**Kick-off: driverless low-lift pallet truck**

Warehouses and small plants move pallets over the same routes all day and can't find drivers. They need a truck that fetches, carries and sets down pallets by itself, finds its way without floor tracks or reflectors, and can be taken over at once by a person on foot.

**Targets**
- Payload 1,500 kg, load centre 600 mm from the forks' heel.
- Pallets 1,000 x 1,200 mm, 144 mm high, entered lengthwise. Openings are 100 mm high, outer blocks 760 mm apart, the centre block up to 160 mm wide, with no bottom board across the entry.
- Carry the pallet at least 90 mm clear of the floor.
- At least 1 m/s laden. Stop within 0.7 m from full laden speed, also when the power fails.
- Stand laden on a 6 % ramp with the power off.
- At most 1,750 mm long, 950 mm wide, 2,000 mm high and 450 kg, for customers' doors and goods lifts.
- 8 hours' work on a charge.
- Dry indoor concrete, with joints and steps up to 5 mm.
- ISO 3691-4 for driverless trucks; finger gaps to ISO 13854.
- A person leaning on the hand control with 500 N must not damage it.

**Business**
- 300 trucks a year.
- Works cost at most €11,000 each; new tooling at most €30,000 in all.

We build industrial trucks. We have our own machining, cutting, folding, welding, painting and assembly, and the usual outside suppliers: foundries, forges, moulders of plastic and rubber, extruders, gear cutters, printers, platers, and makers of hydraulics, drives and electronics.

The designer's answer:

## What 1,500 kg does to a short truck

The pallet fixes the forks. Lowered, their tops lie 85 mm above the floor, under a 100 mm opening. Each is 175 wide; they measure 685 over both and leave 335 between them for the centre block. They reach 1,122 behind their upright plate, the apron.

The load's centre so lies 848 behind the steering axis, and the fork rollers 1,058 behind it. With an estimated truck centre at 177:

- Each fork's rollers take (1,500 x 848 + 375 x 177) / 1,058 / 2 = 633 kg, or 6.2 kN. Raised, the wheelbase shortens to 1,000 and this becomes 6.6 kN.
- At standstill the drive wheel takes up to 5.4 kN laden, and 2.5 kN empty.

## Choices that the limits settle

| Question | Taken | Alternative | Why it loses |
|---|---|---|---|
| Carrying the load | rollers in the forks | counterbalance | a body of 1,750 - 1,122 = 628 mm needs at least 1,500 x 600 / 628 = 1,430 kg |
| Steering | one steered drive wheel | two fixed driven wheels | the fork rollers can't swivel, so every turn drags them sideways |
| Lifting | one cylinder, with rods in the forks | a cylinder in each fork | 29 kN at 110 bar needs a 58 bore; there is 50 under the top sheet |
| Lift power | bought hydraulic pack | electric screw | it needs its own gearbox and holding brake; I expect it to cost more |
| Hand control | tiller that sends an angle | tiller geared to the wheel | turned 90° upright, its loop strikes the screen |
| Hood | vacuum-formed | injection-moulded | a mould this large would use up the tooling budget |

## 120 mm of lift from a 55 mm fork

Two upper links and two bell cranks, joined by a torque tube, keep the apron upright as it rises. The cranks push a rod in each fork. The rod swings a rocker down by 57°, so heel and tip rise together. Two rollers sit in tandem on each rocker, to share the load and ease over joints.

The rod load is worst at the start: 6.2 kN x 140 / 30 = 29 kN. At the rod's neck, 14 x 25.4, that is 82 MPa. The 20 mm pins stand in double shear at 46 MPa. A left- and right-hand stud in each rod levels its fork: a sixth of a turn moves it by 2.3 mm at the rollers.

The cylinder lifts load and fork frame one to one: (1,500 + 142) x 9.81 = 16.1 kN. A 50 bore gives 21.6 kN at 110 bar. The pack's 4.1 l/min raises the forks at 35 mm/s, and its check valve holds them.

The apron is 19 mm plate, because it carries the forks' bending up to cylinder and links: about 1.4 kN m a side, an estimate to be tested. It stands at least 25 mm behind the body, the finger gap of ISO 13854.

## One wheel drives, steers and brakes

The traction motor stands upright on the steering axis and turns with the wheel, which keeps the body 468 long.

- **Traction:** rolling laden at 2 % takes about 370 N. The motor's 6.5 N m through 24:1, at 90 % efficiency, gives 140 N m, or 1.1 kN at the 250 mm wheel. The peak is 350 N m, or 2.8 kN; the gearbox is rated for 400 N m.
- **Steering:** turning on the spot takes about 0.6 x 5.4 kN x 80 / 4 = 65 N m. The servo gives 100 N m through 100:1, and 300 at peak.
- **Slewing bearing:** peak traction 327 mm below it makes 0.9 kN m. With the wheel load this is an equivalent of about 18 kN, against 76.8 kN static.

Two sprung castors steady the body. They are soft, 40 N/mm, so over a 4 mm dip the empty truck's drive wheel keeps 2.2 of its 2.5 kN.

## The brake can't suit both empty and laden

The empty truck's rollers lift at 4.0 m/s² with raised forks. An 8 N m brake gives 1.5 kN at the tyre. With the rotor counted as about 90 kg, that slows the empty truck by 3.3 m/s² and the laden one by only 0.78. A 0.7 m stop from 1.2 m/s needs 2.0 kN, which would slow the empty truck by 4.3 and lift its rollers. Ordinary stops are therefore made by the motor, and the safety relay watches them.

When the power fails, the brake is alone. It stops the laden truck in 0.92 m from 1.2 m/s, which misses the 0.7 m, but in 0.64 m from 1.0 m/s. The truck is therefore held to 1.0 m/s, by hand too. The limit also holds for the empty truck, so that nothing has to tell the relay whether there is a load.

## A tiller that misses the screen

The tiller swivels ±45° for ±90° at the wheel, and its upright loop stays 36 mm from the screen. 500 N on the grip puts 8 kN on the upper of two 6207 bearings, rated 15.3 kN static. A gas spring brings the arm upright; switches in both yoke cheeks tell automatic from manual travel.

A side pull of 500 N on the lowered arm twists the column with 245 N m:

- **Stop:** its peg meets the housing's rim with 6.2 kN, which would dent aluminium. The housing is therefore tempered 42CrMo4, with the rim's two stop faces hardened to 55 HRC. They see 2.6 GPa along 5.5 mm, and yield from about 2.8.
- **Column:** the peg presses on its hole there with some 360 MPa, about the yield of C45. Tempered 42CrMo4 has 650.
- **Yoke:** its four screws alone would slip at about 96 N m. Two 6 mm dowels into the column take 7.7 kN each, which is 185 MPa in the yoke's base, against a yield of 235.

## What the truck sees

A mast carries the main lidar to 1,800, under the 2,000 limit. Two corner lidars scan through the gap between hood and skirt, and a contact edge runs round the skirt's front and sides. The corner lidars don't see the fork lane, so forks first the truck creeps at 0.3 m/s behind sensors in the fork tips.

## Materials and processes at 300 a year

| Pieces | Material | Process and what it asks |
|---|---|---|
| Skirt, rear frame, compartment, screen housing | S235 | laser and brake; stock thicknesses, open bends |
| Deck, towers, forks, apron, cranks, rockers | S355 | cut from plate, the forks folded, then welded; seats and bores finished afterwards |
| Pins | hardened shafting | turned, ground |
| Ring gear, pinions | C45 | turned; the gears hobbed |
| Tiller column and its housing | 42CrMo4, tempered | turned; the housing's stop faces milled, then induction-hardened |
| Cylinder barrel and cap; gland and piston | S355; cast iron | turned; the bore ground after welding |
| Motor adapter | aluminium 6061 | turned |
| Equipment panels | aluminium 5052 | laser, one bend, tapped |
| Hood, column cover | ABS | vacuum-formed; draft and round edges |
| Two yoke covers | PA12 | printed, which saves two moulds |

Motors, gearbox, wheels, bearings, pack, battery, tiller head and sensors are bought.

## Leads that must move

The motor's leads run free from a clamp ahead of it, over its top, to its terminal box, and slacken toward either lock. The tip sensors' leads pass the linkage in steel tubes to a junction box, from which two trunks hang and slacken as the forks rise. One DN6 hose feeds the cylinder.

## Building and servicing

Weld deck, towers and lugs, then mill the bearing seat. Weld and coat both frames. Fit castors, steering, wheel and motor, pack and cylinder. Build the rockers into the forks, join the frames by their pins, and level the forks. Electrics, tiller column, the mast's sensors and screen, and the tiller follow. The holes for the yoke's dowels are reamed through its base into the column once its screws are tight. The hood slides on last from the front, and comes off first for service; its lead lets it stand ahead of the truck.

## Verdicts

- **Payload:** to be tested at rated load. Rods, pins, rollers and wheel are within their limits by calculation; the deck under the cylinder isn't worked out yet.
- **Pallet entry and carrying height:** met; 15 mm over the forks, 37 mm beside them to each outer block, and 120 - 15 = 105 mm clear of the floor, where 90 is asked.
- **Speed:** to be tested; 1.0 m/s laden is the least that is asked and the most that stopping without power allows.
- **Stopping:** about 0.35 m by motor from 1.0 m/s, but that asks a grip of up to 0.6 at the tyre; to be tested. Without power it is 0.64 m, plus the brake's closing time; that may be 0.06 s at most, and is to be tested together with the brake's torque.
- **6 % ramp:** met; 1.1 kN against 1.5 kN.
- **Size and mass:** met with the tiller upright; 1,590 x 850 x 1,800 mm, 375 kg, against 1,750 x 950 x 2,000 mm and 450 kg. Lowered for driving by hand, the tiller reaches about 0.4 m farther ahead, which is past the 1,750 limit until it is raised again. This stays open: the buyer has to say whether the truck must also fit doors and lifts while driven by hand; if so, the tiller must become shorter.
- **8 hours:** to be tested; 48 V and 50 Ah allow 300 W on average. Rolling laden at 1.0 m/s alone takes 370 W at the wheel, so the day's share of laden travel has to be worked out first, and the battery enlarged if it falls short.
- **5 mm steps:** to be tested. Lowered, the stiffeners beside the rockers' pivots hang to 10 mm above the floor, so the truck must not cross boards or sills with its forks down.
- **Finger gaps:** missed. The apron itself keeps 25 mm. In front of it, a switch target and a raised lug come within 3 mm of the body, and the open gap leads a finger toward them. A guard with a rubber lip, on the rear frame just below the lowered apron's top edge, must close it at every height of lift; a rigid one would pinch, since the apron swings 12 mm out and back as it rises. The lip has to bridge 25 to 37 mm from a land only 11 mm high, and must not catch on the lug that rises to just below it; its shape, stiffness and fixing are still to be worked out. Whether a finger can still reach them is to be tested.
- **ISO 3691-4:** to be tested.
- **Finding its way without tracks or reflectors:** to be tested; the model has the sensors and computer, not the software.
- **500 N on the tiller:** not shown yet. Bearings, column and yoke joint hold by calculation. The stop's faces have the least to spare, 2.6 of about 2.8 GPa, and that yield is an estimate; it must be proved on hardened pieces, or the rim made thicker. The arm, its hinge, the housing's screws and the bought head are still to be worked out.
- **Cost:** not costed; works cost and tooling have to be added up against €11,000 and €30,000 before release. Formed hood, printed covers, folded plate and bought drives serve it.

To the buyer: the model that follows still lacks the guard at the apron. This holds up its release, because the guard keeps people from being hurt.

design.py (build123d, millimetres) builds the pieces and their assembly, and ends with product, the parts list, where each made piece names the folder of its shop programs. Part 1 of 5:

FILE: design.py
"""Autonomous pallet truck, 1,500 kg. The hood faces -y, the forks point to +y, the steering axis is the origin."""

from functools import cache
from math import acos, asin, atan2, cos, degrees, dist, hypot, pi, radians, sin, tan

from build123d import *


T2, T3, T5, T8, T10, T13, T16, T19, T25 = 1.9, 3.04, 4.76, 7.94, 9.53, 12.7, 15.88, 19.05, 25.4  # stock sheet and plate
SIDES = (1, -1)  # right, left
UP, DOWN, RIGHT, LEFT, BACK, FRONT = (0, 0, 1), (0, 0, -1), (1, 0, 0), (-1, 0, 0), (0, 1, 0), (0, -1, 0)
PITCH = {3: 0.5, 4: 0.7, 5: 0.8, 6: 1, 8: 1.25, 10: 1.5, 16: 2}
PASS = {3: 3.4, 4: 4.5, 5: 5.5, 6: 6.6, 8: 9, 10: 11}  # clearance holes
EDGE_BREAK = 0.3  # brushed on the cut edges of pieces too long to tumble

# Skirt and castors
CLEARANCE, REAR = 30, 204
FRAME_Y = REAR - T10  # front face of the rear frame
CASTOR_X, CASTOR_Y, CASTOR_H, CASTOR_D, CASTOR_TRAIL, CASTOR_HOLES = 303, -70, 128, 100, 35, (60, 80)  # the threads lie outside the cheeks' welds
SKIRT_HALF, SKIRT_FRONT, SKIRT_STEP, SKIRT_CORNER, SKIRT_BEND = 405, -200, 18, 100, 10
SKIRT_NOSE, SKIRT_JOG = 152, 40
SKIRT_TOP = CASTOR_H + T8 + T10
EDGE_W, EDGE_H, EDGE_FOOT, EDGE_WAY, SKIRT_WAY, SKIRT_WAY_D = 20, 24, 7.5, (100, 44), (168, -112), 20
RATING_PLATE, RATING_PLATE_AT = (130, 72, 0.5), (130, 94)  # on the skirt's left side
CHEEK_FRONT, GUARD_Y, GUARD_SCREW_Z, GUARD_NOTCH = -138, -16, (215, 310), (158, 182, 11)
WINDOW_W, WINDOW_H, WINDOW_Z = 126, 56, 108
CAMERA_W, CAMERA_H, CAMERA_DEEP, CAMERA_Y, CAMERA_SCREWS, CAMERA_THREAD = 90, 28, 22, -161, 45, 9
CAMERA_Z = SKIRT_TOP - T10 - T13 - CAMERA_H / 2  # it hangs on a block that keeps fingers from the drive
WELL_R, BAY_HALF, BAY_Y = 136, 325, -8  # room for the drive unit and the linkage
SCANNER_X, SCANNER_Y, SCANNER_Z, SCANNER_SCREWS = 332, -118, 240, 40

# Hood
HOOD_WALL, HOOD_Z, HOOD_REAR, HOOD_HALF, HOOD_CORNER, HOOD_EDGE = 3.7, 200, 112, 400, 90, 13
HOOD_LEAN, SIDE_LEAN, HOOD_DRAFT, HOOD_SEAM = 4.3, 1.4, 1.2, 1
CROWN = [(-200, 128, 152, 756, 751, 741), (-30, 150, 178, 780, 760, 745), (150, 169, 199, 790, 765, 749)]  # y; half width of crest and of its foot; height of crest, foot and rim
POCKET_Z, POCKET_SLOPE, STOP_X, STOP_Y = 735, 35, 299, -96
CREASE_Z, CREASE_RISE = 492, 15
BOSS_R, BOSS_Z, BOSS_FOOT, BOSS_WALL, BOSS_DRAFT, BOSS_SEAM, COLUMN_Y, COLUMN_HOLE = 64, 798, 764, 3, 3, 3.5, -48, 50
LIGHT_W, LIGHT_H, LIGHT_Z, LIGHT_DEEP, LIGHT_SLOPE, DIFFUSER_T = 558, 42, 621, 6, 45, 5
HOOD_SCREW_Y, HOOD_SCREW_Z, TAB_L = 96, (368, 700), 48
TOP_SCREW_X, TOP_SCREW_Z, TOP_FALL = 215, 762.2, (4.7, 2)  # there the hood's top falls so many degrees outward and forward
BUFFER_X, BUFFER_Y, BUFFER_D, BUFFER_H, HOOD_PLUG_X, LIGHT_WAY_X = 100, -116, 30, 40, -60, -200  # the hood rests on two buffers and its two upper tabs
BOSS_SCREWS = [(s * 40, HOOD_REAR - TAB_L / 2) for s in SIDES]
BUTTON_HOLE, BLOCK_DEEP = 22.5, 44  # takes 22 mm panel buttons to IEC 60947-5

# Rear compartment
SHROUD_HALF, SHROUD_RIM, SHROUD_TOP, SHROUD_CREST, SHROUD_FOOT, SHROUD_WING, SHROUD_BEND = 399.5, 749, 789, 166, 196, 764, 4
PANEL_Y, PANEL_W, PANEL_Z, PANEL_H, PANEL_DEEP = 154, 56, 566, 262, 17
BUTTON_Z = (652, 602, 552, 502, 452)
SOUNDER_Z, SOUNDER_SCREWS = 374, 72
EYE_X, EYE_Y, EYE_COLLAR, EYE_NECK = 277, 160, 8, 15
POST_X, POST_TOP = 380, 260
FOOT_HALF, FOOT_CREST, FOOT_KNEE, FOOT_TOP = 120, 95, 878, 920

# Mast and what it carries
MAST_W, MAST_D, MAST_WALL, MAST_Y, MAST_TOP = 100, 50, 4, 175, 1672
WHIP_X, WHIP_Y, WHIP_PLATE, WHIP_SCREWS = -66, 158, (72, 28), 50
AERIAL_Z, AERIAL_L, AERIAL_T, AERIAL_SCREWS, LAMP_BRACKET_T = 1370, 398, 12, 366, 4
SCREEN_W, SCREEN_H, SCREEN_Z, SCREEN_DEEP, SCREEN_TILT, SCREEN_CORNER = 334, 268, 1432, 84, 7, 20
BEZEL_SCREWS, PANEL_FRAME, PANEL_GLASS, PANEL_BODY, FRAME_SCREWS, VESA = (308, 226), (290, 228), (246, 185), (262, 200), (276, 214), 75
DOME_WAY = (20, 80)
DOME_Y, DOME_D, LIDAR_Y, LIDAR_D, LIDAR_TOP, LIDAR_RIBS = 43, 100, 184, 103, 1800, 48
LAMP_Y, LAMP_HALF, LAMP_PIVOT, LAMP_AIM = 55, 39, (4, 72), 50  # turned up by that angle, its spot lies 3.3 m ahead on the floor
COVER_HALF, COVER_CREST, COVER_Y, SPACER_H = 72, 54, (124, 292), 45
SPACERS = [(x, y) for x in (-38, 38) for y in (136, 268)]

# Drive frame
DECK_Z, DECK_HALF, DECK_FRONT, DECK_BORE = 337, 362, -152, 160
DECK_TOP = DECK_Z + T16
TOWER_X, TOWER_Y, TOWER_ARM, BRIDGE_Y, BRIDGE_FRONT = 110, (-30, 110), 715, (-100, 4), -134
BRIDGE_SCREWS = [(s * TOWER_X, y) for s in SIDES for y in (-85, -12)]

# Steering and traction
SLEW_BORE, SLEW_D, SLEW_H, SLEW_TRACK, SLEW_INNER, SLEW_OUTER, SLEW_SEAT, SLEW_SINK = 90, 210, 25, 147.5, 112, 187, 2, 8.6
SLEW_Z = DECK_Z + SLEW_SEAT - SLEW_H
MODULE, RING_TEETH, PINION_TEETH, BACKLASH, GEAR_Z, GEAR_FACE = 2.5, 100, 20, 0.2, 290, 20
HUB_D, PILOT_H, GEAR_BORE, GEARBOX_CIRCLE = 136, 4, 40, 66
PINION_Z, PINION_FACE, PINION_HUB, PINION_H = 288, 24, 36, 38
SERVO_X, SERVO_Y, SERVO_PILOT, SERVO_HOLES, SERVO_SHAFT = 120, -90, 60, 70, 20
ENCODER_PILOT, ENCODER_HOLES, ENCODER_SHAFT, ENCODER_FLAT = 32, 52, 10, 1
GEAR_DOWEL, DIAMOND_L, DIAMOND_LAND, DIAMOND_FLANK = (8, 24), 10, 2, 30  # diameter and length; its relieved end
ADAPTER_D, ADAPTER_TOP, ADAPTER_FLANGE, MOTOR_PILOT, MOTOR_CIRCLE, MOTOR_SHAFT = 170, 368, 12, 70, 148, 19
MOTOR_D, MOTOR_L, BRAKE_D, BRAKE_L, BRAKE_CIRCLE = 125, 187, 103, 43, 90
# The empty truck's rollers lift at 4.4 m/s2, with raised forks at 4.0; the brake alone, 1.5 kN at the tyre, slows truck and rotor by 3.3, and holds it laden on 8 %
BRAKE_TORQUE, STOP_RAMP, TOP_SPEED, CREEP = 8, 3, 1.0, 0.3  # N m; m/s2 of a stop by the motor; m/s at most, from which the brake alone stops the laden truck in 0.64 m, and forks first
WATCHED_RAMP = 1.3  # m/s2, the slowest stop that the safety relay accepts from the motor; the laden truck keeps within it
# The motor's leads run from a clamp ahead of it, over its top, to its terminal box behind: that span is longest straight ahead and slackens toward either lock
CLAMP_Y, CLAMP_Z, CLAMP, CLAMP_SCREWS, TERMINAL_Y, MOTOR_LEAD_Z, TILLER_LEAD_Z = -92, 654, (90, 42, 14), 78, 72, 646, 662
MOTOR_LEADS = {-22: 5, -11: 8, 0: 8, 11: 8, 22: 4}  # x and diameter: encoder, three phases and brake
TILLER_LEADS = {-9: 3, -3: 3, 3: 4, 9: 3}  # left tilt switches, belly button, head, right tilt switches
WHEEL_D, WHEEL_W, WHEEL_CIRCLE, WHEEL_SEAT, WHEEL_WEB = 250, 80, 76, -22, 12
LAY_X, FIRST_STAGE, SECOND_STAGE = -64, 3, 8

# Forks
FORK_X, FORK_W, FORK_TOP, FORK_BEND, TAPER_Y, TIP_Y, TIP_W, TIP_LOW = 255, 175, 85, 9, 1190, 1370, 132, 44
FORK_WINDOWS, FORK_WINDOW_W = ((960, 1000, 6), (1035, 1165, 16)), 116  # from, to, corner
ROLLER_D, ROLLER_W, ROLLER_PITCH, SENSOR_Z = 74, 92, 102, 62
STIFFENER_TOP, CONDUIT, CONDUIT_END, CONDUIT_WAY_D = 68, (7, 1), 1170, 9  # a tube on each inner stiffener takes the tip sensor's lead past the linkage
APRON_HALF, APRON_SHOULDER, APRON_TOP = 345, 610, 785  # it covers the rear frame's slots at every lift
APRON_Y = REAR + 25  # the finger gap of ISO 13854
HEEL = APRON_Y + T19  # the apron carries the forks' bending moment up to cylinder and links
PALLET_SENSOR_Z = 115  # it faces the top boards of a 144 mm pallet, standing or carried

# Lift linkage, pivots as (y, z) with the forks down
LIFT, ARM_REACH, ROCKER_SWING = 120, 148, (0, 12.2, 25.1, 39.5, 56.7)  # the rockers' angle at each quarter of the lift
CRANK_PIVOT, LINK_PIVOT = (24, 153), (24, 600)
HEEL_PIVOT = (CRANK_PIVOT[0] + ARM_REACH, CRANK_PIVOT[1] - LIFT / 2)
LINK_END = (LINK_PIVOT[0] + ARM_REACH, LINK_PIVOT[1] - LIFT / 2)
ROD_HEEL, ROD_TIP, ROCKER_PIVOT, BOGIE_PIVOT, ROCKER_HUB = (142, 62), (907, 61), (918, 31), (1058, ROLLER_D / 2), (950, 38)
PIN_D, PIN_PLAY, PIN_CHAMFER, BUSH_SEAT, SHORT_BUSH = 20, 0.04, 0.8, 23, 12
EYE_D, EYE_L, TORQUE_TUBE, HUB_TUBE, CRANK_SPACER = 36, 25, (38, 6), (30, 4), (100, 112)
# Each clevis is about 5 wider than its eye, for the scatter of welding; shim rings, chosen at assembly, take up that play at the right crank, the links, the cross shaft and the rockers
CLEVIS, SHIM, END_PLAY = 30, 2, 0.5
SLEEVE_D, ROD_NECK, ROD_BELLY, GUSSET_L = 30, 14, 28, 75  # each rod pushes with 29 kN at rated load
# A stud with right-hand and left-hand thread sets each rod's length by 8 either way; a sixth of a turn moves that fork's tip by 2.3
ADJUSTER_D, ADJUSTER_PITCH, ADJUSTER_Y, ADJUSTER_HALF, ROD_GAP, ROD_THREAD, ROD_NUT_H = 18, 1.5, 350, 43, 38, 30, 9
RACE_D, RACE_GRIP = 47, 0.02  # outer ring of the 6204 bearings; bearing seats are N7
CLIP_PLAY = 0.05
CLIPS = {20: (19, 1.3, 2.6, 4), 35: (33, 1.6, 3.9, 5.6)}  # DIN 471: the groove's diameter and width, the ring's width and its lugs'
BOGIE_X, ROCKER_X, STIFFENER_X = ROLLER_W / 2 + 1.4, 59.5, FORK_W / 2 - T5 - T8  # inner faces
HUB_SUNK = 5  # room for the hub's outer welds
LOCK_PIN, LOCK_PIN_X = (4, 30, 0.8), BOGIE_X + T10 / 2  # diameter, length and wall of the spring pin in the middle of each bogie plate
CYLINDER_FOOT, CYLINDER_HEAD = (160, 376), (160, 630)
RAM_D, BARREL_D, BARREL_BORE, PISTON_H, GLAND_THREAD = 40, 65, 50, 20, 56  # the thread's crests clear the piston seal's lip
CAP_Z, CAP_H, FLOOR_Z = 24, 22, 51  # above the foot pin
PORT_D, PORT_PITCH, PORT_THREAD, PORT_FACE = 12, 1.5, 13, 30.5  # port to ISO 9974, in a flat 22 wide
GLAND_Z, GLAND_NOSE, GLAND_SPIGOT, GLAND_HEAD, SEAL_RING = FLOOR_Z + PISTON_H + LIFT, (51, 7), 19, 19, 2.5
BARREL_TOP = GLAND_Z + GLAND_SPIGOT - SEAL_RING
RAM_L = CYLINDER_HEAD[1] - CYLINDER_FOOT[1] - FLOOR_Z - PISTON_H
PACK_X, PACK_Y, PACK_Z, PACK_PORT, PACK_SCREWS = 200, 112, 455, (262, 158), [(68, 478), (96, 478)]
LIMIT_X, LIMIT_LOW, LIMIT_PROUD, TARGET_D, TARGET_L = -170, 450, 1.5, 30, 22  # a target on the apron faces one switch at each end of the lift
LIMIT_Z = (LIMIT_LOW, LIMIT_LOW + LIFT)

# Tiller
HINGE, TILT = (-45, 897), 75
SWIVEL, STEER = 45, 90  # the wheel turns twice as far as the tiller, whose upright loop so stays 36 from the screen
# Each cheek carries one channel of two tilt switches: the first finds the arm's side from upright to 14 degrees, the second from 18 to 64
SWITCH_ANGLES, SWITCH_D, SWITCH_L, SWITCH_TAIL, NOTCH_ANGLE, SWITCH_NOTCH = (-20, 30), 5, 15, 3, 25, 12
YOKE_Z, YOKE_HALF, YOKE_SCREWS, COVER_W, COVER_WALL, COVER_GAP = 835, 26.5, 24, 35, 3, 0.1
ARM_W, ARM_FRONT, ARM_Z, ARM_BACK, ARM_LOBE = 60, -90, (926, 1135), (-20, -56), 30
ARM_SCREWS, ARM_COVER_Z = [(x, z) for z in (940, 1120) for x in (-19, 19)], (932, 1132)
COVER_SCREWS = [(-22, 864), (-48, 852)]
YOKE_DOWEL, YOKE_DOWEL_DEEP, YOKE_DOWEL_SPOTS = (6, 20), 12.5, [(0, 16), (0, -16)]  # 500 N sideways on the lowered arm asks 7.7 kN of each
STOP_PIN, STOP_PIN_D, HINGE_PIN_D, HINGE_BORE, DOWEL_GRIP = (-27, 879), 10, 16, 16.1, 0.03  # dowel holes are reamed under size
TANG_L, TANG_BACK, TANG_STOP_H, TANG_WAY, TANG_WAY_Y = 40, -59.4, 12, (40, 9), -67  # 500 N on the grip pulls with 4 kN on each of the tang's screws, which clamp steel on steel with 6
SPRING_FOOT, SPRING_HEAD, SPRING_PIN_D, SPRING_EYE = (-65, 877), (-72, 1083), 8, 10
GRIP, GRIP_D, HEAD_W, HEAD_LEAN, HEAD_TOP, BELLY_Z, WING_W = (-160, 1373), 38, 68, 20, 1429, 1401, 24
LOOP = [(64, *GRIP), (122, -158, 1363), (168, -154, 1342), (184, -148, 1303), (158, -137, 1247), (104, -126, 1210), (20, -116, 1182)]
LOOP_SECTIONS = [(0, GRIP_D), (0.1, GRIP_D), (0.3, GRIP_D), (0.55, 31), (0.8, 33), (1, GRIP_D)]  # share of its length, diameter
KEYS_AT, SIDE_KEYS_AT, BOOT_Z, BOOT_H = (-180, 1320), (-113, 1312), 799.5, 33
HUB_SCREW_Z = 686
COLUMN_Z, COLUMN_D, COLUMN_HEAD, COLUMN_BORE, PEG_D, PEG_L, PEG_Z = 680, 35, 46, 16, 12, 35, 787
BEARING_INNER, BEARING_D, BEARING_H = 47, 72, 17  # two 6207; 500 N on the grip asks 8 kN of their static 15.3
HOUSING_Z, HOUSING_TOP, HOUSING_D, HOUSING_FLANGE, HOUSING_PILOT, HOUSING_CIRCLE = 718, 776, 84, 112, 82, 98
RIM_FOOT, RIM_TOP = 779, 793  # a gap in the housing's rim stops the peg; its two faces are induction-hardened to 55 HRC
RING_BORE, RING_CORD, RING_FLOOR, RING_GROOVE, RING_Z = 34, 3, 39.9, 4, 747  # friction ring, squeezed by 18 %

# Battery and electrics
BATTERY_X, BATTERY_Y, BATTERY = -260, -10, (200, 230, 305)
BATTERY_FOOT, BATTERY_PLUG, PLUG_SIZE, STOP_H = 24, (58, -45), (74, 45, 30), 40  # the plug's place from the battery's middle
FOOT_T, TONGUE_X, TONGUE_L = 4, (-35, 65), 12  # the foot's tongue hooks under the stop; two screws hold its front
ISOLATOR_STUDS = 32
BATTERY_SCREWS = [(BATTERY_X + x, BATTERY_Y - 127) for x in (-30, 70)]
POWER_PANEL, CONTROL_PANEL, APRON_PANEL = (260, 10, 190, 715), (257, -92, 174, 672), (0, APRON_Y, 2 * APRON_HALF, APRON_TOP)  # x, y of the face, width, top
PANEL_FOOT, PANEL_BOLTS, UNIT_FLANGE = 38, (-70, 70), 3  # the foot's screws are turned from above, with a long key
# Each unit: its panel, its place across and up, its width, height and depth, and its screws' rows
UNITS = {"Traction drive": (POWER_PANEL, 0, 428, 170, 110, 44, 2), "Steering drive": (POWER_PANEL, -25, 530, 130, 70, 32, 2),
         "Converter": (POWER_PANEL, -38, 610, 104, 60, 32, 1), "Contactor": (POWER_PANEL, 56, 610, 70, 56, 48, 1),
         "Fuse holder": (POWER_PANEL, 0, 682, 110, 30, 28, 1), "Branch fuses": (POWER_PANEL, 68, 530, 52, 64, 22, 1),
         "Computer": (CONTROL_PANEL, 0, 428, 164, 112, 40, 2),
         "Network switch": (CONTROL_PANEL, -37, 634, 96, 60, 26, 1), "Safety relay": (CONTROL_PANEL, 50, 630, 68, 68, 26, 1),
         "Junction box": (APRON_PANEL, 76, 186, 94, 30, 22, 1)}
NUT_H = 4  # lock nuts of the sensors
WAY_D, SCREEN_WAY_D, YOKE_WAY_D, TOWER_WAY_D = 32, 24, 14, 48  # holes that cables pass
STUDS, SOCKET_ROWS, SOCKET_PITCH, ROW_PITCH = {"Traction drive": 5, "Contactor": 2, "Fuse holder": 2}, {"Safety relay": 4}, 13, 16
BOARD, BOARD_Z, BOARD_STANDOFF = (130, 90, 1.6), 544, 8
BOARD_SPOTS = [(u, s * v) for u, v in ((-60, 40), (0, 27), (60, 40)) for s in SIDES]
BOARD_ROWS, PLUG_PITCH, PLUG_H = {36: ("supply", "drives", "tiller", "lamp", "light bar", "left panel"), -36: ("forks", "limits", "computer", "sounders", "pack", "right panel")}, 18, 7
BOARD_PLUGS = {name: (PLUG_PITCH * (k - 2.5), v) for v, row in BOARD_ROWS.items() for k, name in enumerate(row)}


# ---------------------------------------------------------------- sketching aids

def tand(angle):
    return tan(radians(angle))


def polar(radius, angle, centre=(0, 0)):
    return (centre[0] + radius * cos(radians(angle)), centre[1] + radius * sin(radians(angle)))


def ring_of(diameter, count, start=0):
    return [polar(diameter / 2, start + k * 360 / count) for k in range(count)]


def grid_of(across, along, centre=(0, 0)):
    return [(centre[0] + i * across / 2, centre[1] + j * along / 2) for i in SIDES for j in SIDES]


def mirrored(half):
    """A symmetric outline from one half."""
    return [*half, *[(-p[0], *p[1:]) for p in reversed(half)]]


def at(x=0, y=0, z=0, way=UP, turn=0):
    """A place whose z axis points along way."""
    return Location(Plane((x, y, z), BACK if way[0] else RIGHT, way)) * Rot(0, 0, turn)


def outline(points, plane=Plane.XY):
    """A polygon; a third number rounds that corner."""
    with BuildSketch(plane) as sketch:
        Polygon(*[p[:2] for p in points], align=None)
        for p in points:
            if len(p) > 2:
                fillet(sketch.vertices().sort_by_distance((p[0], p[1], 0))[0], p[2])
    return sketch.sketch.face()


def lobes(circles, plane=Plane.YZ):
    """The taut outline round circles (u, v, radius) and points (u, v), taken counter-clockwise."""
    circles = [(*c, 0)[:3] for c in circles]
    runs = []
    for a, b in zip(circles, circles[1:] + circles[:1]):
        normal = degrees(atan2(b[1] - a[1], b[0] - a[0]) - acos((a[2] - b[2]) / dist(a[:2], b[:2])))
        runs.append((polar(a[2], normal, a), polar(b[2], normal, b), normal))
    with BuildSketch(plane) as sketch:
        with BuildLine():
            for c, before, after in zip(circles, runs[-1:] + runs, runs):
                if c[2]:
                    ThreePointArc(before[1], polar(c[2], before[2] + (after[2] - before[2]) % 360 / 2, c), after[0])
                Line(after[0], after[1])
        make_face()
    return sketch.sketch.face()


def inset(path, by):
    """The path moved to its right hand, with its corner radii."""
    ways = [atan2(b[1] - a[1], b[0] - a[0]) for a, b in zip(path, path[1:])]
    moved = []
    for p, before, after in zip(path, ways[:1] + ways, ways + ways[-1:]):
        turn = (after - before + pi) % (2 * pi) - pi
        corner = polar(by / cos(turn / 2), degrees(before + turn / 2) - 90, p)
        moved.append((*corner, p[2] + (by if turn > 0 else -by)) if len(p) > 2 else corner)
    return moved


def strip(path, thickness, plane=Plane.XY):
    """The section of a bent sheet that lies to the right of the path."""
    return outline(path + inset(path, thickness)[::-1], plane)


def section(profile):
    """Half the section of a round piece, from (diameter, z) points."""
    return outline([(p[0] / 2, *p[1:]) for p in profile], Plane.XZ)


def holes(plane, spots, diameter, depth=None):
    """Holes into the piece being built: right through, or so deep under the plane."""
    with Locations(plane), Locations(*spots):
        if depth:
            Cylinder(diameter / 2, depth, align=(Align.CENTER, Align.CENTER, Align.MAX), mode=Mode.SUBTRACT)
        else:
            Hole(diameter / 2, LIDAR_TOP)


def drilled(plane, spots, diameter, depth):
    """Blind holes that end in the drill's point."""
    bit = revolve(section([(0, 0), (diameter, 0), (diameter, -depth), (0, -depth - 0.3 * diameter)]), mode=Mode.PRIVATE)
    with Locations(plane), Locations(*spots):
        add(bit, mode=Mode.SUBTRACT)


def blind_threads(plane, spots, size, depth, pitch=None):
    pitch = pitch or PITCH[size]
    holes(plane, spots, size, depth)
    drilled(plane, spots, round(size - pitch + 0.01, 1), depth + 2 * pitch)


def block(x, y, z, mode=Mode.ADD):
    """A box between limits, into the piece being built."""
    with Locations((sum(x) / 2, sum(y) / 2, sum(z) / 2)):
        Box(abs(x[1] - x[0]), abs(y[1] - y[0]), abs(z[1] - z[0]), mode=mode)


def drum(place, diameter, length, mode=Mode.ADD):
    """A cylinder that stands on a place, into the piece being built."""
    with Locations(place):
        Cylinder(diameter / 2, length, align=(Align.CENTER, Align.CENTER, Align.MIN), mode=mode)


def sharp_edges(body):
    faces = {}
    for face in body.faces():
        for edge in face.edges():
            faces.setdefault(edge, []).append(face)
    return [e for e, two in faces.items() if len(two) == 2 and two[0].normal_at(e @ 0.5).get_angle(two[1].normal_at(e @ 0.5)) > 30]


def cut_edges(sheet, thickness):
    """The rims of a sheet piece's outline and cut-outs, on both of its sides."""
    return [e for e in sharp_edges(sheet) if not e.is_closed and abs(e.length - thickness) > 0.01]


def teeth(count):
    """An involute wheel of 20 degrees with a tooth on +x."""
    pitch = MODULE * count / 2
    base, root, tip = pitch * cos(radians(20)), pitch - 1.25 * MODULE, pitch + MODULE
    involute = lambda r: tan(acos(base / r)) - acos(base / r)
    half = lambda r: degrees((pi * MODULE - BACKLASH) / (4 * pitch) + involute(pitch) - involute(max(r, base)))
    radii = (root, max(base, root + 1), pitch, tip - 1, tip)
    edges = []
    for k in range(count):
        mid = k * 360 / count
        rise, fall = ([polar(r, mid + s * half(r)) for r in radii] for s in (-1, 1))
        edges += [Edge.make_spline(rise), Edge.make_three_point_arc(rise[-1], polar(tip, mid), fall[-1]), Edge.make_spline(fall[::-1]),
                  Edge.make_three_point_arc(fall[0], polar(root, mid + 180 / count), polar(root, mid + 360 / count - half(root)))]
    return Face(Wire(edges))


# ---------------------------------------------------------------- skirt

SKIRT = mirrored([(SKIRT_HALF, REAR), (SKIRT_HALF, SKIRT_FRONT + SKIRT_STEP, SKIRT_CORNER),
                  (SKIRT_NOSE + SKIRT_JOG, SKIRT_FRONT + SKIRT_STEP, SKIRT_BEND), (SKIRT_NOSE, SKIRT_FRONT, SKIRT_BEND + T8)])
CASTOR_SCREWS = [p for s in SIDES for p in grid_of(*CASTOR_HOLES, (s * CASTOR_X, CASTOR_Y))]
CAMERA_SPOTS = [(s * CAMERA_SCREWS / 2, CAMERA_Y + CAMERA_DEEP / 2) for s in SIDES]


def make_skirt(deburred=True):
    with BuildPart() as skirt:
        extrude(strip(SKIRT, T8, Plane.XY.offset(CLEARANCE)), SKIRT_TOP - CLEARANCE)
        with BuildSketch(Plane.XZ.offset(-SKIRT_FRONT)), Locations((0, WINDOW_Z)):
            RectangleRounded(WINDOW_W, WINDOW_H, 3)
        extrude(amount=-T8, mode=Mode.SUBTRACT)
        holes(Plane.XZ.offset(-SKIRT_FRONT), [EDGE_WAY], 8, T8)  # lead of the contact edge
        if deburred:
            chamfer(cut_edges(skirt.part, T8), EDGE_BREAK)
    return skirt.part


def make_skirt_top(deburred=True):
    with BuildPart() as top:
        with BuildSketch(Plane.XY.offset(SKIRT_TOP)):
            add(outline(inset(SKIRT, T8)))
            add(outline(mirrored([(BAY_HALF, REAR + 10), (BAY_HALF, BAY_Y, 10)])), mode=Mode.SUBTRACT)
            Circle(WELL_R, mode=Mode.SUBTRACT)
        extrude(amount=-T10)
        holes(Plane.XY, CASTOR_SCREWS, 8)
        holes(Plane.XY, CAMERA_SPOTS, PASS[4])
        holes(Plane.XY, [SKIRT_WAY], SKIRT_WAY_D)  # cable way
        if deburred:
            chamfer(cut_edges(top.part, T10), EDGE_BREAK)
    return top.part


def make_gear_guard():  # closes the front of the steering gears
    half, foot, top = FORK_X + T13 / 2, SKIRT_TOP + 3, DECK_Z - 1
    start, end, deep = GUARD_NOTCH  # for two leads
    with BuildPart() as guard:
        notch = [(end, top), (end, DECK_Z - deep, 3), (start, DECK_Z - deep, 3), (start, top)]
        extrude(outline([(-half, foot, 3), (half, foot, 3), (half, top, 3), *notch, (-half, top, 3)], Plane.XZ.offset(-CHEEK_FRONT)), T2, dir=FRONT)
        holes(Plane.XZ, [(s * FORK_X, z) for s in SIDES for z in GUARD_SCREW_Z], PASS[5])
    return guard.part


def make_side_guard():  # keeps hands from the crank
    x = BAY_HALF + 6
    with BuildPart() as guard:
        extrude(strip([(x, FRAME_Y), (x, GUARD_Y, 2 + T2), (FORK_X + T13 / 2, GUARD_Y)], T2), (DECK_Z - SKIRT_TOP) / 2, both=True)
    return guard.part


def make_castor_shim():
    with BuildPart() as shim:
        with BuildSketch():
            RectangleRounded(CASTOR_HOLES[0] + 26, CASTOR_HOLES[1] + 26, 10)
        extrude(amount=T8)
        holes(Plane.XY, grid_of(*CASTOR_HOLES), PASS[8])
    return shim.part


def make_contact_edge():
    with BuildPart() as edge:
        outer = [(*p[:2], max(p[2], 2 * EDGE_W)) if len(p) > 2 else p for p in inset(SKIRT, -EDGE_W)]
        extrude(outline(outer, Plane.XY.offset(CLEARANCE)), EDGE_H)
        fillet([e for e in edge.edges().filter_by(Axis.Z, reverse=True) if e.center().Y < REAR - 1], EDGE_H / 2 - 2)
        extrude(outline(SKIRT), SKIRT_TOP, mode=Mode.SUBTRACT)
        for z in (CLEARANCE, CLEARANCE + EDGE_H):
            extrude(strip(inset(SKIRT, -EDGE_FOOT), 1.5, Plane.XY.offset(z)), 2, both=True, mode=Mode.SUBTRACT)  # grooves between its foot and its nose
    return edge.part


def flank(root, nose, bend, thickness, floor, rim):
    """A flange along the slanting right edge of a web that lies at the height floor, in the frame of that edge: x outward, y along it."""
    with BuildPart() as flange:
        path = [(-5, floor), (bend, floor, bend), (bend, rim)]
        extrude(strip(path if rim < floor else path[::-1], thickness, Plane.XZ), dist(root, nose), dir=BACK)
        block((-6, 0), (0, dist(root, nose)), (floor, rim), Mode.SUBTRACT)
    return flange.part, Plane((*root, 0), (nose[1] - root[1], root[0] - nose[0], 0), UP).location


def make_camera_funnel():
    bend, floor = 2 + T2, WINDOW_Z - WINDOW_H / 2 - T2
    root, nose = (WINDOW_W / 2 - 1, SKIRT_FRONT + T8), (CAMERA_W / 2 - 1, CAMERA_Y - 2 * bend)
    side, frame = flank(root, nose, bend, T2, floor, SKIRT_TOP - T10)
    with BuildPart() as funnel:
        add(frame * side)
        mirror(about=Plane.YZ)
        extrude(outline(mirrored([root, nose]), Plane.XY.offset(floor)), T2, dir=UP)
        extrude(strip([(CAMERA_Y - 1, CAMERA_Z - CAMERA_H / 2), (CAMERA_Y - 1, floor, bend), (nose[1], floor)], T2, Plane.YZ), nose[0] - 3, both=True)
    return funnel.part


def make_camera_block():
    with BuildPart() as camera_block:
        with BuildSketch(Plane.XY.offset(SKIRT_TOP - T10)), Locations((0, CAMERA_Y + CAMERA_DEEP / 2)):
            RectangleRounded(CAMERA_W, CAMERA_DEEP, 2)
        extrude(amount=-T13)
        holes(Plane.XY, CAMERA_SPOTS, PASS[4])
    return camera_block.part


# ---------------------------------------------------------------- hood

def front_y(z):
    return SKIRT_FRONT + (z - HOOD_Z) * tand(HOOD_LEAN)


def side_x(z, half=HOOD_HALF):
    return half - (z - HOOD_Z) * tand(SIDE_LEAN)


def top_face(x, y, z):
    """A top face of the hood: it falls toward the front by the draft."""
    return Plane(Pos(x, y, z) * Rot(HOOD_DRAFT, 0, 0))


def side_face(s, y, z, half=HOOD_HALF, draft=0):
    """The face of the right or left side at a point, looking outward."""
    x = side_x(z, half) - (HOOD_REAR - y) * tand(draft)
    return Plane((s * x, y, z), (tand(draft), s, 0), (s, -tand(draft), tand(SIDE_LEAN)))


LIGHT_FACE = Plane((0, front_y(LIGHT_Z), LIGHT_Z), RIGHT, (0, -1, tand(HOOD_LEAN)))
STOP_FACES = [top_face(s * STOP_X, STOP_Y, POCKET_Z) for s in SIDES]
SIDE_SCREWS = [side_face(s, HOOD_SCREW_Y, z, draft=HOOD_DRAFT) for s in SIDES for z in HOOD_SCREW_Z]
TOP_SCREWS = [Plane(Pos(s * TOP_SCREW_X, HOOD_SCREW_Y, TOP_SCREW_Z) * Rot(TOP_FALL[1], s * TOP_FALL[0], 90)) for s in SIDES]
HOOD_SCREWS = SIDE_SCREWS + TOP_SCREWS


def hood_walls(t, rear):
    """Front and sides, t inside the outer skin."""
    def plan(z):
        x, y = side_x(z) - t, front_y(z)
        return outline(mirrored([(x - (HOOD_REAR - y) * tand(HOOD_DRAFT), y + t, HOOD_CORNER - t), (x + (rear - HOOD_REAR) * tand(HOOD_DRAFT), rear)]), Plane.XY.offset(z))
    return Solid.make_loft([plan(z).outer_wire() for z in (HOOD_Z - 40, BOSS_Z + 20)], ruled=True)


def rounded_top(solid, plane, radius, rear):
    """The solid cut off at a plane, its rim rounded but for the rear edge."""
    solid = solid.split(plane, Keep.BOTTOM)
    return solid.fillet(radius, [e for e in solid.faces().sort_by(Axis.Z)[-1].edges() if e.center().Y < rear - 1])


def stop_pocket(t, rear):
    """The hollow round the right emergency stop."""
    def plan(z):
        out = (z - POCKET_Z) * tand(POCKET_SLOPE) + t / cos(radians(POCKET_SLOPE))
        return outline([*inset([(215, -220), (262, -52, 35), (450, -30)], -out), (450, -220)], Plane.XY.offset(z)).outer_wire()
    floor = rounded_top(hood_walls(t - 0.3, rear), STOP_FACES[0].offset(-t), 10 - t, rear)
    return Solid.make_loft([plan(POCKET_Z - 16), plan(POCKET_Z + 50)], ruled=True).cut(floor)


def flank_recess(t):
    """The sunk panel low on the right of the front; it runs out round the corner under a rising crease."""
    def plan(x, y, z, out, rise):
        d, side = t - out, side_x(z)
        start = (x - 30 - d / 4, y - 24 + d)
        points = [start, (x + 16 - d / 4, y + d, 20), (side - 2 - d, y + d, 105 - d), (side + 4 - d, y + 150), (480, y + 150), (480, y - 60), (start[0], y - 60)]
        plane = Plane(Pos(200, 0, z) * Rot(0, -rise, 0))
        return outline([((p[0] - 200) / cos(radians(rise)), *p[1:]) for p in points], plane).outer_wire()
    crease = CREASE_Z + t / 3
    return Solid.make_loft([plan(168, -187, 120, 0, 0), plan(186, -164, crease, 0, CREASE_RISE), plan(192, -164, crease + 28, 20, CREASE_RISE)], ruled=True)


def creases(body, where):
    """The hood's sharp edges whose middles lie in a region."""
    return [e for e in sharp_edges(body) if (e @ 0.5).Y < HOOD_REAR and where(e @ 0.5)]


@cache
def hood_body(t):
    """All that lies t inside the hood's outer skin."""
    rear = HOOD_REAR + 30
    crown = [outline(mirrored([(440, 100), (440, rim - 4 - t), (foot - t * tand(18), wing - t, 25 + t), (crest - t * tand(16), top - t, 25 - t)]), Plane.XZ.offset(-y)).outer_wire()
             for y, crest, foot, top, wing, rim in CROWN]
    with BuildPart() as body:
        add(hood_walls(t, rear))
        add(Solid.make_loft(crown), mode=Mode.INTERSECT)
        fillet([e for e in body.edges() if e.bounding_box().min.Z > 700 and e.center().Y < rear - 1 and (abs(e.center().X) > 300 or e.center().Y < -150)], HOOD_EDGE - t)
        for hollow in (stop_pocket(t, rear), flank_recess(t)):
            add([hollow, hollow.mirror(Plane.YZ)], mode=Mode.SUBTRACT)
        fillet(creases(body.part, lambda p: p.Z > POCKET_Z + 4.5 - t), 10 - t)
        fillet(creases(body.part, lambda p: abs(STOP_FACES[0].to_local_coords(p).Z + t) < 0.1), 3 + t)
        fillet(creases(body.part, lambda p: p.Z < LIGHT_Z and (p.Y < front_y(p.Z) + t + 0.5 and p.Z > CREASE_Z or p.Z > CREASE_Z + 45)), 12 - t)
        border = (LIGHT_DEEP + 1) * tand(LIGHT_SLOPE) + t / cos(radians(LIGHT_SLOPE)) - 1
        with BuildSketch(LIGHT_FACE.offset(1)):
            SlotOverall(LIGHT_W + 2 * border, LIGHT_H + 2 * border)
        extrude(amount=-LIGHT_DEEP - 1 - t, taper=LIGHT_SLOPE, mode=Mode.SUBTRACT)
        recess = body.edges(Select.LAST)
        for depth, radius in ((t, 12 - t), (LIGHT_DEEP + t, 7 + t)):
            fillet([e for e in recess if abs(LIGHT_FACE.to_local_coords(e @ 0.5).Z + depth) < 0.1], radius)
    return body.part


def make_hood():
    with BuildPart() as hood:
        add(hood_body(0))
        add([face * Cylinder(diameter / 2, 4 * HOOD_WALL, mode=Mode.PRIVATE) for face, diameter in HOOD_HOLES], mode=Mode.SUBTRACT)
        split(bisect_by=Plane.XZ.offset(HOOD_SEAM - HOOD_REAR), keep=Keep.TOP)
        split(bisect_by=Plane.XY.offset(HOOD_Z), keep=Keep.TOP)
        add(hood_body(HOOD_WALL), mode=Mode.SUBTRACT)
        extrude(boss_plan(BOSS_R + BOSS_SEAM, BOSS_Z), BOSS_Z - POCKET_Z, dir=DOWN, mode=Mode.SUBTRACT)  # it slides off forward past the column cover
    return hood.part


def boss_plan(radius, z):
    rear = HOOD_REAR + 40
    return lobes([(0, COLUMN_Y, radius), (radius, rear), (-radius, rear)], Plane.XY.offset(z))


def boss_body(t):
    """All that lies t inside the column cover's outer skin."""
    with BuildPart() as body:
        extrude(boss_plan(BOSS_R - t + t * tand(BOSS_DRAFT), BOSS_Z - t), BOSS_Z - t - BOSS_FOOT + 12, dir=DOWN, taper=-BOSS_DRAFT)
        fillet(body.faces().sort_by(Axis.Z)[-1].edges().filter_by(lambda e: e.center().Y < HOOD_REAR), 9 - t)
    return body.part


def make_column_cover():
    with BuildPart() as cover:
        add(boss_body(0))
        add(boss_body(BOSS_WALL), mode=Mode.SUBTRACT)
        split(bisect_by=Plane.XZ.offset(HOOD_SEAM - HOOD_REAR), keep=Keep.TOP)
        split(bisect_by=Plane.XY.offset(BOSS_FOOT), keep=Keep.TOP)
        holes(Plane.XY, [(0, COLUMN_Y)], COLUMN_HOLE)
        holes(Plane.XY, BOSS_SCREWS, PASS[5])
    return cover.part


HOOD_HOLES = [*[(f, BUTTON_HOLE) for f in STOP_FACES], *[(f, PASS[5]) for f in HOOD_SCREWS], (Plane(LIGHT_FACE.location * Pos(LIGHT_WAY_X, 0, -LIGHT_DEEP)), 8)]


def make_diffuser():
    with BuildPart() as diffuser:
        with BuildSketch():
            SlotOverall(LIGHT_W, LIGHT_H)
        extrude(amount=DIFFUSER_T)
    return diffuser.part


def make_hood_tab():  # welded at its sides and back, so that its face stays flat
    with BuildPart() as tab:
        with BuildSketch():
            RectangleRounded(TAB_L, 30, 4)
        extrude(amount=-T8)
        holes(Plane.XY, [(0, 0)], 5)
    return tab.part


# ---------------------------------------------------------------- rear compartment

SHROUD = mirrored([(-SHROUD_HALF, HOOD_Z), (-side_x(SHROUD_RIM, SHROUD_HALF), SHROUD_RIM, HOOD_EDGE),
                   (-SHROUD_FOOT, SHROUD_WING, SHROUD_BEND), (-SHROUD_CREST, SHROUD_TOP, SHROUD_BEND + T3)])
WING_SLOPE = (SHROUD_WING - SHROUD_RIM) / (side_x(SHROUD_RIM, SHROUD_HALF) - SHROUD_FOOT)
EYE_FACES = [Plane((s * EYE_X, EYE_Y, SHROUD_WING - (EYE_X - SHROUD_FOOT) * WING_SLOPE), BACK, (s * WING_SLOPE, 0, 1)) for s in SIDES]
PANEL_FACES = [side_face(s, PANEL_Y, PANEL_Z, SHROUD_HALF) for s in SIDES]
SOUNDER_FACES = [side_face(s, PANEL_Y, SOUNDER_Z, SHROUD_HALF) for s in SIDES]
BUTTON_SPOTS = [(0, z - PANEL_Z) for z in BUTTON_Z]
SOUNDER_SPOTS = [(0, s * SOUNDER_SCREWS / 2) for s in SIDES]
MAST_WAY, SHROUD_WAY = (0, MAST_Y - 4), (62, 146)  # cable ways
HAND_HOLE, HAND_HOLE_AT = (130, 68), (-30, 156)  # under the mast's foot, to reach its leads and the aerial's plug
WHIP_SPOTS = [(WHIP_X, WHIP_Y + s * WHIP_SCREWS / 2) for s in SIDES]
FOOT = mirrored([(-FOOT_HALF, SHROUD_TOP), (-FOOT_HALF, FOOT_KNEE, 6 + T5), (-FOOT_CREST, FOOT_TOP, 6 + T5)])


def make_shroud(deburred=True):
    with BuildPart() as shroud:
        extrude(strip(SHROUD, T3, Plane.XZ.offset(-REAR)), REAR - HOOD_REAR)
        for panel, sounder, eye in zip(PANEL_FACES, SOUNDER_FACES, EYE_FACES):
            with BuildSketch(panel):
                RectangleRounded(PANEL_W, PANEL_H, 3)
            extrude(amount=-T3, mode=Mode.SUBTRACT)
            with BuildSketch(sounder), GridLocations(0, 7, 1, 6):
                SlotOverall(36, 3.5)
            extrude(amount=-T3, mode=Mode.SUBTRACT)
            holes(sounder, SOUNDER_SPOTS, PASS[4], T3)
            holes(eye, [(0, 0)], PASS[10], T3)
        holes(Plane.XY.offset(SHROUD_TOP), [SHROUD_WAY], WAY_D, T3)
        with BuildSketch(Plane.XY.offset(SHROUD_TOP)), Locations(HAND_HOLE_AT):
            RectangleRounded(*HAND_HOLE, 15)
        extrude(amount=-T3, mode=Mode.SUBTRACT)
        if deburred:
            chamfer(cut_edges(shroud.part, T3), EDGE_BREAK)
    return shroud.part


def make_rear_frame(deburred=True):
    link_slot, lintel = CLEVIS + 34, LINK_PIVOT[1]
    slots = ((0, BARREL_D + 7, CYLINDER_HEAD[1] + LIFT + 24), *[(s * TOWER_X, link_slot, TOWER_ARM - 5) for s in SIDES])
    inner, outer = -TOWER_X - link_slot / 2, LIMIT_X - 20
    mullion = [(inner, lintel), (inner, DECK_Z), (outer, DECK_Z), (outer, lintel, 20)]  # carries the lift switches
    with BuildPart() as frame:
        with BuildSketch(Plane.XZ.offset(-REAR)):
            add(outline([*inset(SHROUD, T3), (POST_X, HOOD_Z), (POST_X, SKIRT_TOP), (BAY_HALF, SKIRT_TOP), (BAY_HALF, lintel, 20), *mullion,
                         (-BAY_HALF, lintel, 20), (-BAY_HALF, SKIRT_TOP), (-POST_X, SKIRT_TOP), (-POST_X, HOOD_Z)]))
            for x, width, top in slots:  # the fork frame's lugs rise in these
                with Locations((x, lintel)):
                    RectangleRounded(width, 2 * (top - lintel), 5, mode=Mode.SUBTRACT)
        extrude(amount=T10)
        if deburred:
            chamfer(sharp_edges(frame.part), EDGE_BREAK)
        holes(Plane.XZ, [(LIMIT_X, z) for z in LIMIT_Z], 12)
    return frame.part


def make_gap_guard(deburred=True):  # closes the gap between rear frame and apron from the side
    top = APRON_SHOULDER + LIFT + 10
    with BuildPart() as guard:
        extrude(outline([(REAR, SKIRT_TOP), (HEEL, SKIRT_TOP, 10), (HEEL, top, 20), (REAR, top)], Plane.YZ), T3 / 2, both=True)
        if deburred:
            chamfer(cut_edges(guard.part, T3), EDGE_BREAK)
    return guard.part


def make_side_post():
    with BuildPart() as post:
        with BuildSketch(Plane.YZ):
            add(outline([(HOOD_REAR, SKIRT_TOP), (FRAME_Y, SKIRT_TOP), (FRAME_Y, POST_TOP), (HOOD_REAR, POST_TOP, 20)]))
            with Locations((170, (SKIRT_TOP + HOOD_Z) / 2 + 6)):
                SlotOverall(54, 8, rotation=90, mode=Mode.SUBTRACT)
        extrude(amount=T5 / 2, both=True)
    return post.part


def make_side_panel():
    half = PANEL_W / 2 + T2 + 0.5
    with BuildPart() as panel:
        extrude(strip(mirrored([(half, 0), (half, -PANEL_DEEP, 2 + T2)]), T2, Plane.XZ), PANEL_H / 2 + 6, both=True)
        holes(Plane.XY, BUTTON_SPOTS, BUTTON_HOLE)
    return panel.part


def make_eye_pad():
    with BuildPart() as pad:
        with BuildSketch():
            RectangleRounded(2 * (FRAME_Y - EYE_Y), 44, 3)
        extrude(amount=-T13)
        holes(Plane.XY, [(0, 0)], 10)
    return pad.part


def make_mast_foot():
    with BuildPart() as foot:
        extrude(strip(FOOT, T5, Plane.XZ.offset(-REAR)), REAR - HOOD_REAR)
        holes(Plane.XY, [MAST_WAY], WAY_D)
        holes(Plane.XY, [(WHIP_X, WHIP_Y)], 10)
        holes(Plane.XY, WHIP_SPOTS, 4)
    return foot.part


def make_aerial_plate():
    with BuildPart() as plate:
        with BuildSketch(), Locations((WHIP_X, WHIP_Y)):
            SlotOverall(*WHIP_PLATE, rotation=90)
        extrude(amount=T2)
        holes(Plane.XY, [(WHIP_X, WHIP_Y)], PASS[10])
        holes(Plane.XY, WHIP_SPOTS, PASS[4])
    return plate.part


def make_foot_wall():
    with BuildPart() as wall:
        extrude(outline(inset(FOOT, T5), Plane.XZ), T3)
    return wall.part


# ---------------------------------------------------------------- mast and screen

MAST_FRONT = MAST_Y - MAST_D / 2
HEAD_Z = MAST_TOP + T5
LIDAR_Z = HEAD_Z + SPACER_H + T2
VESA_SPOTS = grid_of(VESA, VESA, (0, SCREEN_Z))  # VESA 75
AERIAL_SPOTS = [(MAST_Y, AERIAL_Z + s * AERIAL_SCREWS / 2) for s in SIDES]
DOME_SPOTS = [polar(42, a, (0, DOME_Y)) for a in (90, 210, 330)]
LAMP_SPOTS = [(s * 20, LAMP_Y) for s in SIDES]
LIDAR_SPOTS = [polar(28, a, (0, LIDAR_Y)) for a in (90, 210, 330)]
SCREEN_FACE = Plane((0, MAST_FRONT - SCREEN_DEEP, SCREEN_Z), RIGHT, (0, -1, tand(SCREEN_TILT)))


def make_mast():
    with BuildPart() as mast:
        with BuildSketch(Plane.XY.offset(FOOT_TOP)), Locations((0, MAST_Y)):
            RectangleRounded(MAST_W, MAST_D, 2 * MAST_WALL)
            RectangleRounded(MAST_W - 2 * MAST_WALL, MAST_D - 2 * MAST_WALL, MAST_WALL, mode=Mode.SUBTRACT)
        extrude(amount=MAST_TOP - FOOT_TOP)
        holes(Plane.XZ.offset(-MAST_FRONT), VESA_SPOTS, 4, MAST_WALL)
        holes(Plane.XZ.offset(-MAST_FRONT), [(0, SCREEN_Z)], SCREEN_WAY_D, MAST_WALL)  # cable way
        holes(Plane.YZ.offset(MAST_W / 2), AERIAL_SPOTS, 4, MAST_WALL)
        holes(Plane.YZ.offset(MAST_W / 2), [(MAST_Y, AERIAL_Z)], 10, MAST_WALL)
    return mast.part

def make_sensor_plate():
    half = COVER_HALF - T2 - 2
    with BuildPart() as plate:
        extrude(lobes([(0, DOME_Y, DOME_D / 2 + 1), (DOME_D / 2 + 1, 105), (half, 115), (half, COVER_Y[1]), (-half, COVER_Y[1]), (-half, 115), (-DOME_D / 2 - 1, 105)], Plane.XY.offset(MAST_TOP)), T5)
        holes(Plane.XY, SPACERS, PASS[5])
        holes(Plane.XY, DOME_SPOTS, PASS[4])
        holes(Plane.XY, LAMP_SPOTS, 4)
        holes(Plane.XY, [(0, MAST_Y)], WAY_D)
        holes(Plane.XY, [DOME_WAY], 12)  # lead of the dome lidar
    return plate.part


def make_lidar_cover():
    with BuildPart() as cover:
        path = mirrored([(-COVER_HALF, MAST_TOP), (-COVER_HALF, LIDAR_Z - 20, 2 + T2), (-COVER_CREST, LIDAR_Z, 2 + T2)])
        extrude(strip(path, T2, Plane.XZ.offset(-COVER_Y[1])), COVER_Y[1] - COVER_Y[0])
        holes(Plane.XY, SPACERS, PASS[5])
        holes(Plane.XY, LIDAR_SPOTS, PASS[4])
    return cover.part


def make_screen_wall(side=1, deburred=True):
    """The upper half of the band round the screen."""
    with BuildPart() as wall:
        path = mirrored([(-SCREEN_W / 2, SCREEN_Z), (-SCREEN_W / 2, SCREEN_Z + side * SCREEN_H / 2, SCREEN_CORNER)])
        extrude(strip(path[::side], T2, Plane.XZ.offset(-MAST_FRONT)), 2 * SCREEN_DEEP, dir=FRONT)
        split(bisect_by=SCREEN_FACE, keep=Keep.BOTTOM)
        if deburred:
            chamfer([e for e in cut_edges(wall.part, T2) if abs(e.center().Z - SCREEN_Z) > 1], EDGE_BREAK)  # its ends are welded
    return wall.part


def make_lower_screen_wall(deburred=True):
    return make_screen_wall(-1, deburred)


def make_screen_back():
    with BuildPart() as back:
        with BuildSketch(Plane.XZ.offset(-MAST_FRONT)), Locations((0, SCREEN_Z)):
            RectangleRounded(SCREEN_W - 2 * T2, SCREEN_H - 2 * T2, SCREEN_CORNER - T2)
        extrude(amount=T3)
        holes(Plane.XZ, VESA_SPOTS, PASS[4])
        holes(Plane.XZ, [(0, SCREEN_Z)], SCREEN_WAY_D)
    return back.part


def make_screen_tab():  # takes a screw of the bezel
    with BuildPart() as tab:
        with BuildSketch():
            RectangleRounded(SCREEN_W - 2 * T2 - BEZEL_SCREWS[0], 13, 4.5)
        extrude(amount=-T5)
        holes(Plane.XY, [(0, 0)], 4)
    return tab.part


def make_bezel(deburred=True):
    with BuildPart() as bezel:
        with BuildSketch():
            RectangleRounded(SCREEN_W - 2, SCREEN_H, SCREEN_CORNER - 1)
            RectangleRounded(PANEL_BODY[0] + 1, PANEL_BODY[1] + 1, 1, mode=Mode.SUBTRACT)
        extrude(amount=T2)
        holes(Plane.XY, grid_of(*BEZEL_SCREWS), PASS[4])
        holes(Plane.XY, grid_of(*FRAME_SCREWS), PASS[3])
        if deburred:
            chamfer(cut_edges(bezel.part, T2), EDGE_BREAK)
    return bezel.part


# ---------------------------------------------------------------- tiller

BRIDGE_TOP = TOWER_ARM + T10
ARM_SIDE = ARM_W / 2 - T3
STOP_REACH = dist(STOP_PIN, HINGE)
TILT_SWITCHES = [polar(STOP_REACH, angle, HINGE) for angle in SWITCH_ANGLES]
BUFFER_SPOTS = [(s * BUFFER_X, BUFFER_Y) for s in SIDES]
CLAMP_FACE, CLAMP_SPOTS = Plane((0, CLAMP_Y - T5, CLAMP_Z), RIGHT, FRONT), ring_of(CLAMP_SCREWS, 2)


def make_bridge():
    with BuildPart() as bridge:
        extrude(outline(mirrored([(TOWER_X + 10, BRIDGE_FRONT, 6), (TOWER_X + 10, BRIDGE_Y[1], 6), (HOUSING_D / 2, BRIDGE_Y[1] + 10, 20)]), Plane.XY.offset(TOWER_ARM)), T10)
        holes(Plane.XY, BRIDGE_SCREWS, PASS[6])
        holes(Plane.XY, BUFFER_SPOTS, 8)
        holes(Plane.XY, [(HOOD_PLUG_X, BUFFER_Y)], 16)  # M16 x 1.5 for the hood's socket
        centre = Plane((0, COLUMN_Y, 0))
        holes(centre, [(0, 0)], HOUSING_PILOT + 0.3)
        holes(centre, ring_of(HOUSING_CIRCLE, 4, 45), 6)
        holes(centre, ring_of(HOUSING_CIRCLE, 2), 4)
    return bridge.part


def make_lead_bracket():  # hangs from the bridge and carries the lead clamp
    half, foot, top = CLAMP[0] / 2 + 2, -CLAMP[1] / 2 - 6, TOWER_ARM - CLAMP_Z
    with BuildPart() as bracket:
        with BuildSketch():
            add(outline(mirrored([(half, foot, 6), (half, top)])))
            RectangleRounded(CLAMP_SCREWS - 16, CLAMP[1] - 8, 5, mode=Mode.SUBTRACT)
        extrude(amount=-T5)
        holes(Plane.XY, CLAMP_SPOTS, 4)
    return bracket.part


BEARING_SEAT, BEARING_Z = BEARING_D - RACE_GRIP, (HOUSING_Z, HOUSING_TOP - BEARING_H)
LAND_D, LAND_RECESS, LAND = COLUMN_D + 1, BEARING_D - 10, (HOUSING_Z + BEARING_H, BEARING_Z[1])  # between the bearings
LOWER_SEAT = [(BEARING_D + 1, HOUSING_Z), (BEARING_SEAT, HOUSING_Z + 0.5), (BEARING_SEAT, LAND[0]), (LAND_RECESS, LAND[0]), (LAND_RECESS, LAND[0] + 2), (LAND_D, LAND[0] + 2)]
UPPER_SEAT = [(BEARING_D + 1, RIM_TOP), (BEARING_D + 1, HOUSING_TOP + 1), (BEARING_SEAT, HOUSING_TOP), (BEARING_SEAT, LAND[1]), (LAND_RECESS, LAND[1]), (LAND_RECESS, LAND[1] - 2), (LAND_D, LAND[1] - 2)]
HOUSING = [(HOUSING_PILOT - 1, HOUSING_Z), (HOUSING_PILOT, HOUSING_Z + 0.5), (HOUSING_PILOT, BRIDGE_TOP), (HOUSING_FLANGE, BRIDGE_TOP), (HOUSING_FLANGE, BRIDGE_TOP + 8),
           (HOUSING_D, BRIDGE_TOP + 8), (HOUSING_D, RIM_TOP)]
RIM_APEX = (0, -PEG_D / 2 / sin(radians(SWIVEL)))  # where the planes of the two stop faces meet


def make_column_housing():
    with BuildPart() as housing:
        revolve(section([*HOUSING, *UPPER_SEAT, *LOWER_SEAT[::-1]]))
        drum(at(z=RING_Z - RING_GROOVE / 2), RING_FLOOR, RING_GROOVE, Mode.SUBTRACT)
        holes(Plane.XY, ring_of(HOUSING_CIRCLE, 4, 45), PASS[6])
        extrude(outline([RIM_APEX, *[polar(HOUSING_D, 90 - s * SWIVEL, RIM_APEX) for s in SIDES]], Plane.XY.offset(RIM_FOOT)), RIM_TOP - RIM_FOOT, dir=UP, mode=Mode.SUBTRACT)
    return housing.part


COLUMN_GROOVE = HOUSING_Z - CLIP_PLAY - CLIPS[COLUMN_D][1]
COLUMN_SHAPE = [(COLUMN_BORE, COLUMN_Z), (COLUMN_D - 2, COLUMN_Z), (COLUMN_D, COLUMN_Z + 2), (COLUMN_D, HOUSING_TOP, 1),
                (COLUMN_HEAD, HOUSING_TOP), (COLUMN_HEAD, YOKE_Z - 1), (COLUMN_HEAD - 2, YOKE_Z), (COLUMN_BORE, YOKE_Z)]
